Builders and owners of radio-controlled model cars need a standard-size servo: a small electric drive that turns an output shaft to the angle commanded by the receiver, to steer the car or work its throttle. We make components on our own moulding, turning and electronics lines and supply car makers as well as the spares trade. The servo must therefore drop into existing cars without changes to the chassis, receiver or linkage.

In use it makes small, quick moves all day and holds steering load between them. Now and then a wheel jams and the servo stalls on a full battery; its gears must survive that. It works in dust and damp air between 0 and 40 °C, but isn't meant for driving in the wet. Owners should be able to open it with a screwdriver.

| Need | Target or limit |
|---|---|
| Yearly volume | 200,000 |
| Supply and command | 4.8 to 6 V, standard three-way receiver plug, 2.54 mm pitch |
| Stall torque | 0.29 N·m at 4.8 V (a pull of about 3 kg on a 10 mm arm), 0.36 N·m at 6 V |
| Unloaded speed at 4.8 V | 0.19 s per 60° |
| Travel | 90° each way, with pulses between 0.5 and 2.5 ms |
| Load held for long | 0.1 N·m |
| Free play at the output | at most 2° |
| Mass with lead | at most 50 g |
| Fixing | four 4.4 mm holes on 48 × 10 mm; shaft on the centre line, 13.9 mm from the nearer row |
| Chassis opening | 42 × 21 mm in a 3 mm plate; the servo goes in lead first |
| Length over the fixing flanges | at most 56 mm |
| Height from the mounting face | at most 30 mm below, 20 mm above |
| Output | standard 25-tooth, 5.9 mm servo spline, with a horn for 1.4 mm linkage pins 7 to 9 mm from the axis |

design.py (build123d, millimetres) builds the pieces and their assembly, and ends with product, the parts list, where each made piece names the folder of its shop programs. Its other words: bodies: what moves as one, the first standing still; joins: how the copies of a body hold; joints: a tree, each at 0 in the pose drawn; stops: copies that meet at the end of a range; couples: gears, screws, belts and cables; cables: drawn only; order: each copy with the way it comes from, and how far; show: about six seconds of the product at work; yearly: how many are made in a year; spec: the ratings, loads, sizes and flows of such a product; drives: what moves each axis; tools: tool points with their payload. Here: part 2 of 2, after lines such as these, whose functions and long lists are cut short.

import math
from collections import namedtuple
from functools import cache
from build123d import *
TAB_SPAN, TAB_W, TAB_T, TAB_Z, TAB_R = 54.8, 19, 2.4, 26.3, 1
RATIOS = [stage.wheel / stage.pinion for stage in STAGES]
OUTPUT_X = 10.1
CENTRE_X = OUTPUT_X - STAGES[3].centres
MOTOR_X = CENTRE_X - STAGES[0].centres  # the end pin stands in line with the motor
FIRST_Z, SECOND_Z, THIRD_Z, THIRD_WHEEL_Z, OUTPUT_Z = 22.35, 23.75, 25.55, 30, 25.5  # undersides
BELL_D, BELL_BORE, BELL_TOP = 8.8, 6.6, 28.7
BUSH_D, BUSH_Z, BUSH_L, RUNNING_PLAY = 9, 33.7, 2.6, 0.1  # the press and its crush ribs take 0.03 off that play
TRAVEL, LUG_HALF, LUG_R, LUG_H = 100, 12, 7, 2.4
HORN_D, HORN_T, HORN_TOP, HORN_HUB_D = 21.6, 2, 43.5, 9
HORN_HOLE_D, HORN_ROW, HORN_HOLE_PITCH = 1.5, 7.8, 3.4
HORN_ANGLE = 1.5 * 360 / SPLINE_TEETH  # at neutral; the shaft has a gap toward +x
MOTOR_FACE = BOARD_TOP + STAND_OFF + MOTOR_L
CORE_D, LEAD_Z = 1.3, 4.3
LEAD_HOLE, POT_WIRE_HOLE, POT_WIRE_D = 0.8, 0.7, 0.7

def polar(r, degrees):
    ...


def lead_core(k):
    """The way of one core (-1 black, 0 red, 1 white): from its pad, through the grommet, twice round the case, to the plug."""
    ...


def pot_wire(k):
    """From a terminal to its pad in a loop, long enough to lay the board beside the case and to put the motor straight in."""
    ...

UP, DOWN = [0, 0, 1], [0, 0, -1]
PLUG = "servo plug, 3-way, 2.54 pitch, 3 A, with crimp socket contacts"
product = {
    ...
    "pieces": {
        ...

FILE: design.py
        "Plug contact": {"bought": PLUG, "material": "brass", "finish": "gold", "grams": 0.07},
    },
    "bodies": {
        "case": ["Middle case-1"],
        "output": ["Output gear-1", "Bushing-2", "Horn-1", "Horn screw-1", "Potentiometer shaft-1"],
        "third gear": ["Third gear-1"],
        "second gear": ["Second gear-1"],
        "first gear": ["First gear-1"],
        "rotor": ["Motor rotor-1", "Motor pinion-1"],
    },
    "joins": [
        ["Motor pinion-1", "Motor rotor-1", "press"],
        ["Centre pin-1", "Middle case-1", "press"],
        ["End pin-1", "Middle case-1", "press"],
        ["Bushing-1", "Top case-1", "press"],
        ["Bushing-2", "Output gear-1", "press"],
        ["Horn-1", "Output gear-1", "press"],
        ["Motor terminal-1", "Control board-1", "solder"],
        ["Motor terminal-2", "Control board-1", "solder"],
        ["Label-1", "Top case-1", "glue"],  # self-adhesive
    ],
    "joints": [
        # The output's range lies between its hard stops; pulses of 0.59 to 2.43 ms command 90 degrees each way, 10 short of them.
        {"name": "output", "type": "hinge", "on": "case", "moves": "output", "at": [OUTPUT_X, 0, BUSH_Z], "axis": UP, "range": [-TRAVEL, TRAVEL]},
        {"name": "third gear", "type": "hinge", "on": "case", "moves": "third gear", "at": [CENTRE_X, 0, THIRD_WHEEL_Z], "axis": UP},
        {"name": "second gear", "type": "hinge", "on": "case", "moves": "second gear", "at": [MOTOR_X, 0, BELL_TOP], "axis": UP},
        {"name": "first gear", "type": "hinge", "on": "case", "moves": "first gear", "at": [CENTRE_X, 0, SECOND_Z], "axis": UP},
        {"name": "rotor", "type": "hinge", "on": "case", "moves": "rotor", "at": [MOTOR_X, 0, MOTOR_FACE], "axis": UP},
    ],
    "stops": [{"joint": "output", "at": end, "between": ["Output gear-1", "Top case-1"]} for end in (-TRAVEL, TRAVEL)],
    "couples": [
        {"follows": "third gear", "drive": "output", "ratio": -RATIOS[3], "between": ["Third gear-1", "Output gear-1"]},
        {"follows": "second gear", "drive": "third gear", "ratio": -RATIOS[2], "between": ["Second gear-1", "Third gear-1"]},
        {"follows": "first gear", "drive": "second gear", "ratio": -RATIOS[1], "between": ["First gear-1", "Second gear-1"]},
        {"follows": "rotor", "drive": "first gear", "ratio": -RATIOS[0], "between": ["Motor pinion-1", "First gear-1"]},
    ],
    # 1.7 mN m x 269 x 0.65, less 3% lost in lead, bridge and shunt, is 0.29 N m at 4.8 V and 0.36 at 6 V; 16500 rpm / 269 is 368 degrees a second, before gear drag.
    # Servos are rated by stall torque and unloaded speed; the load that this one bears for long is about a third of "rated"
    "drives": [{"joint": "output", "by": ["Motor can-1", "Motor rotor-1"], "rated": 0.29, "peak": 0.36, "speed": 368, "brake": False}],
    # The 3 kg are the rated pull of a linkage across the shaft, at stall on an arm of 10, and no weight that the horn carries
    "tools": [{"on": "Horn-1", "at": [OUTPUT_X + polar(HORN_ROW, HORN_ANGLE)[0], polar(HORN_ROW, HORN_ANGLE)[1], HORN_TOP], "payload_kg": 3}],
    # Supply: one rail, 4.8 to 6 V and up to 1.04 A at stall, from the receiver by the red and black cores (26 AWG, 2 A) to J1.
    # Command: the white core brings the pulse to J1 and the controller U1, an M51660L; without pulses R6 to R9 hold the bridge off.
    # Motor: bridge Q1 to Q4 (4 A), to its two terminals, which are soldered into the board.
    # Limiter: a shunt of 0.02 ohm in the bridge's return; a current above 0.35 A for about 1 s is cut back to that value.
    # Potentiometer: U1's regulated 2.45 V, wiper and return, by three wires from RV1's pads; trimmer RV2 sets neutral. No brake, fan or stop button.
    "cables": [
        *[{"d": CORE_D, "finish": finish, "through": lead_core(k)} for k, finish in ((-1, "black plastic"), (0, "#c8324b plastic"), (1, "white plastic"))],
        *[{"d": POT_WIRE_D, "finish": finish, "through": pot_wire(k)} for k, finish in enumerate(("green plastic", "yellow plastic", "red plastic"))],
    ],
    # Teeth, pins, bushings and thrust faces get 0.3 g of lithium grease for plastics (NLGI 1) as they go in; it isn't drawn
    "order": [
        {"put": ["Middle case-1"]},
        {"put": ["First gear-1"], "from": [0, -1, 0], "travel": 22},
        {"put": ["Centre pin-1", "End pin-1"], "from": UP, "travel": 15},
        # Upside down; the pins are fast, and the bridge keeps the first gear.
        # The potentiometer is already wired to the drive unit, which lies beside the case until its turn
        {"put": ["Potentiometer body-1", "Potentiometer shaft-1"], "from": DOWN, "travel": 32},
        {"put": ["Potentiometer screw-1"], "from": DOWN, "travel": 22},
        {"group": "drive unit", "steps": [
            {"put": ["Motor can-1", "Motor end cap-1", "Motor terminal-1", "Motor terminal-2", "Motor rotor-1"]},
            {"put": ["Motor pinion-1"], "from": UP, "travel": 6},  # with the shaft's rear end on an anvil
            {"put": ["Control board-1"], "from": DOWN, "travel": 6},
        ]},
        {"put": ["@drive unit"], "from": DOWN, "travel": 25},
        {"put": ["Grommet-1"], "from": DOWN, "travel": 10},  # threaded on the lead before this is soldered, it goes in with the unit
        # Upright; the crush ribs keep the motor.
        {"put": ["Motor screw-1", "Motor screw-2"], "from": UP, "travel": 18},
        {"put": ["Second gear-1"], "from": UP, "travel": 14},
        {"group": "output shaft", "steps": [{"put": ["Output gear-1"]}, {"put": ["Bushing-2"], "from": DOWN, "travel": 5}]},
        {"put": ["@output shaft"], "from": UP, "travel": 14},  # with the potentiometer at neutral and the lug toward the output end
        {"put": ["Third gear-1"], "from": UP, "travel": 18},
        {"group": "top", "steps": [
            {"put": ["Top case-1"]},
            {"put": ["Bushing-1"], "from": DOWN, "travel": 18},
            {"put": ["Label-1"], "from": UP, "travel": 8},
        ]},
        {"put": ["@top"], "from": UP, "travel": 24},
        {"put": ["Horn-1"], "from": UP, "travel": 6},
        {"put": ["Horn screw-1"], "from": UP, "travel": 12},
        # Upside down on its tabs. With pulses of 1.5 ms, the trimmer under the board is turned until the horn stands at neutral.
        {"put": ["Bottom cover-1"], "from": DOWN, "travel": 8},
        {"put": [f"Case screw-{k}" for k in (1, 2, 3, 4)], "from": DOWN, "travel": 32},
        # The plug comes crimped to the lead and is there from the soldering on
        {"put": ["Plug housing-1", "Plug contact-1", "Plug contact-2", "Plug contact-3"], "from": [0, 1, 0], "travel": 15},
    ],
    "show": [
        {"move": {"output": 45}, "seconds": 0.8},
        {"move": {"output": -45}, "seconds": 1},
        {"move": {"output": 90}, "seconds": 1.4},
        {"move": {"output": -90}, "seconds": 1.8},
        {"move": {"output": 0}, "seconds": 1},
    ],
    "spec": {
        "grams": 45,
        "volts": 6,
        "size": [TAB_SPAN, None, None],
        "work": [{"drive": "rotor", "by": "motor", "out": "output", "travel": 2 * TRAVEL, "newtons": 290, "rated": 1.7}],  # N mm, at stall
        "loads": [{"joint": "output", "newton_metres": 0.29}],
    },
}
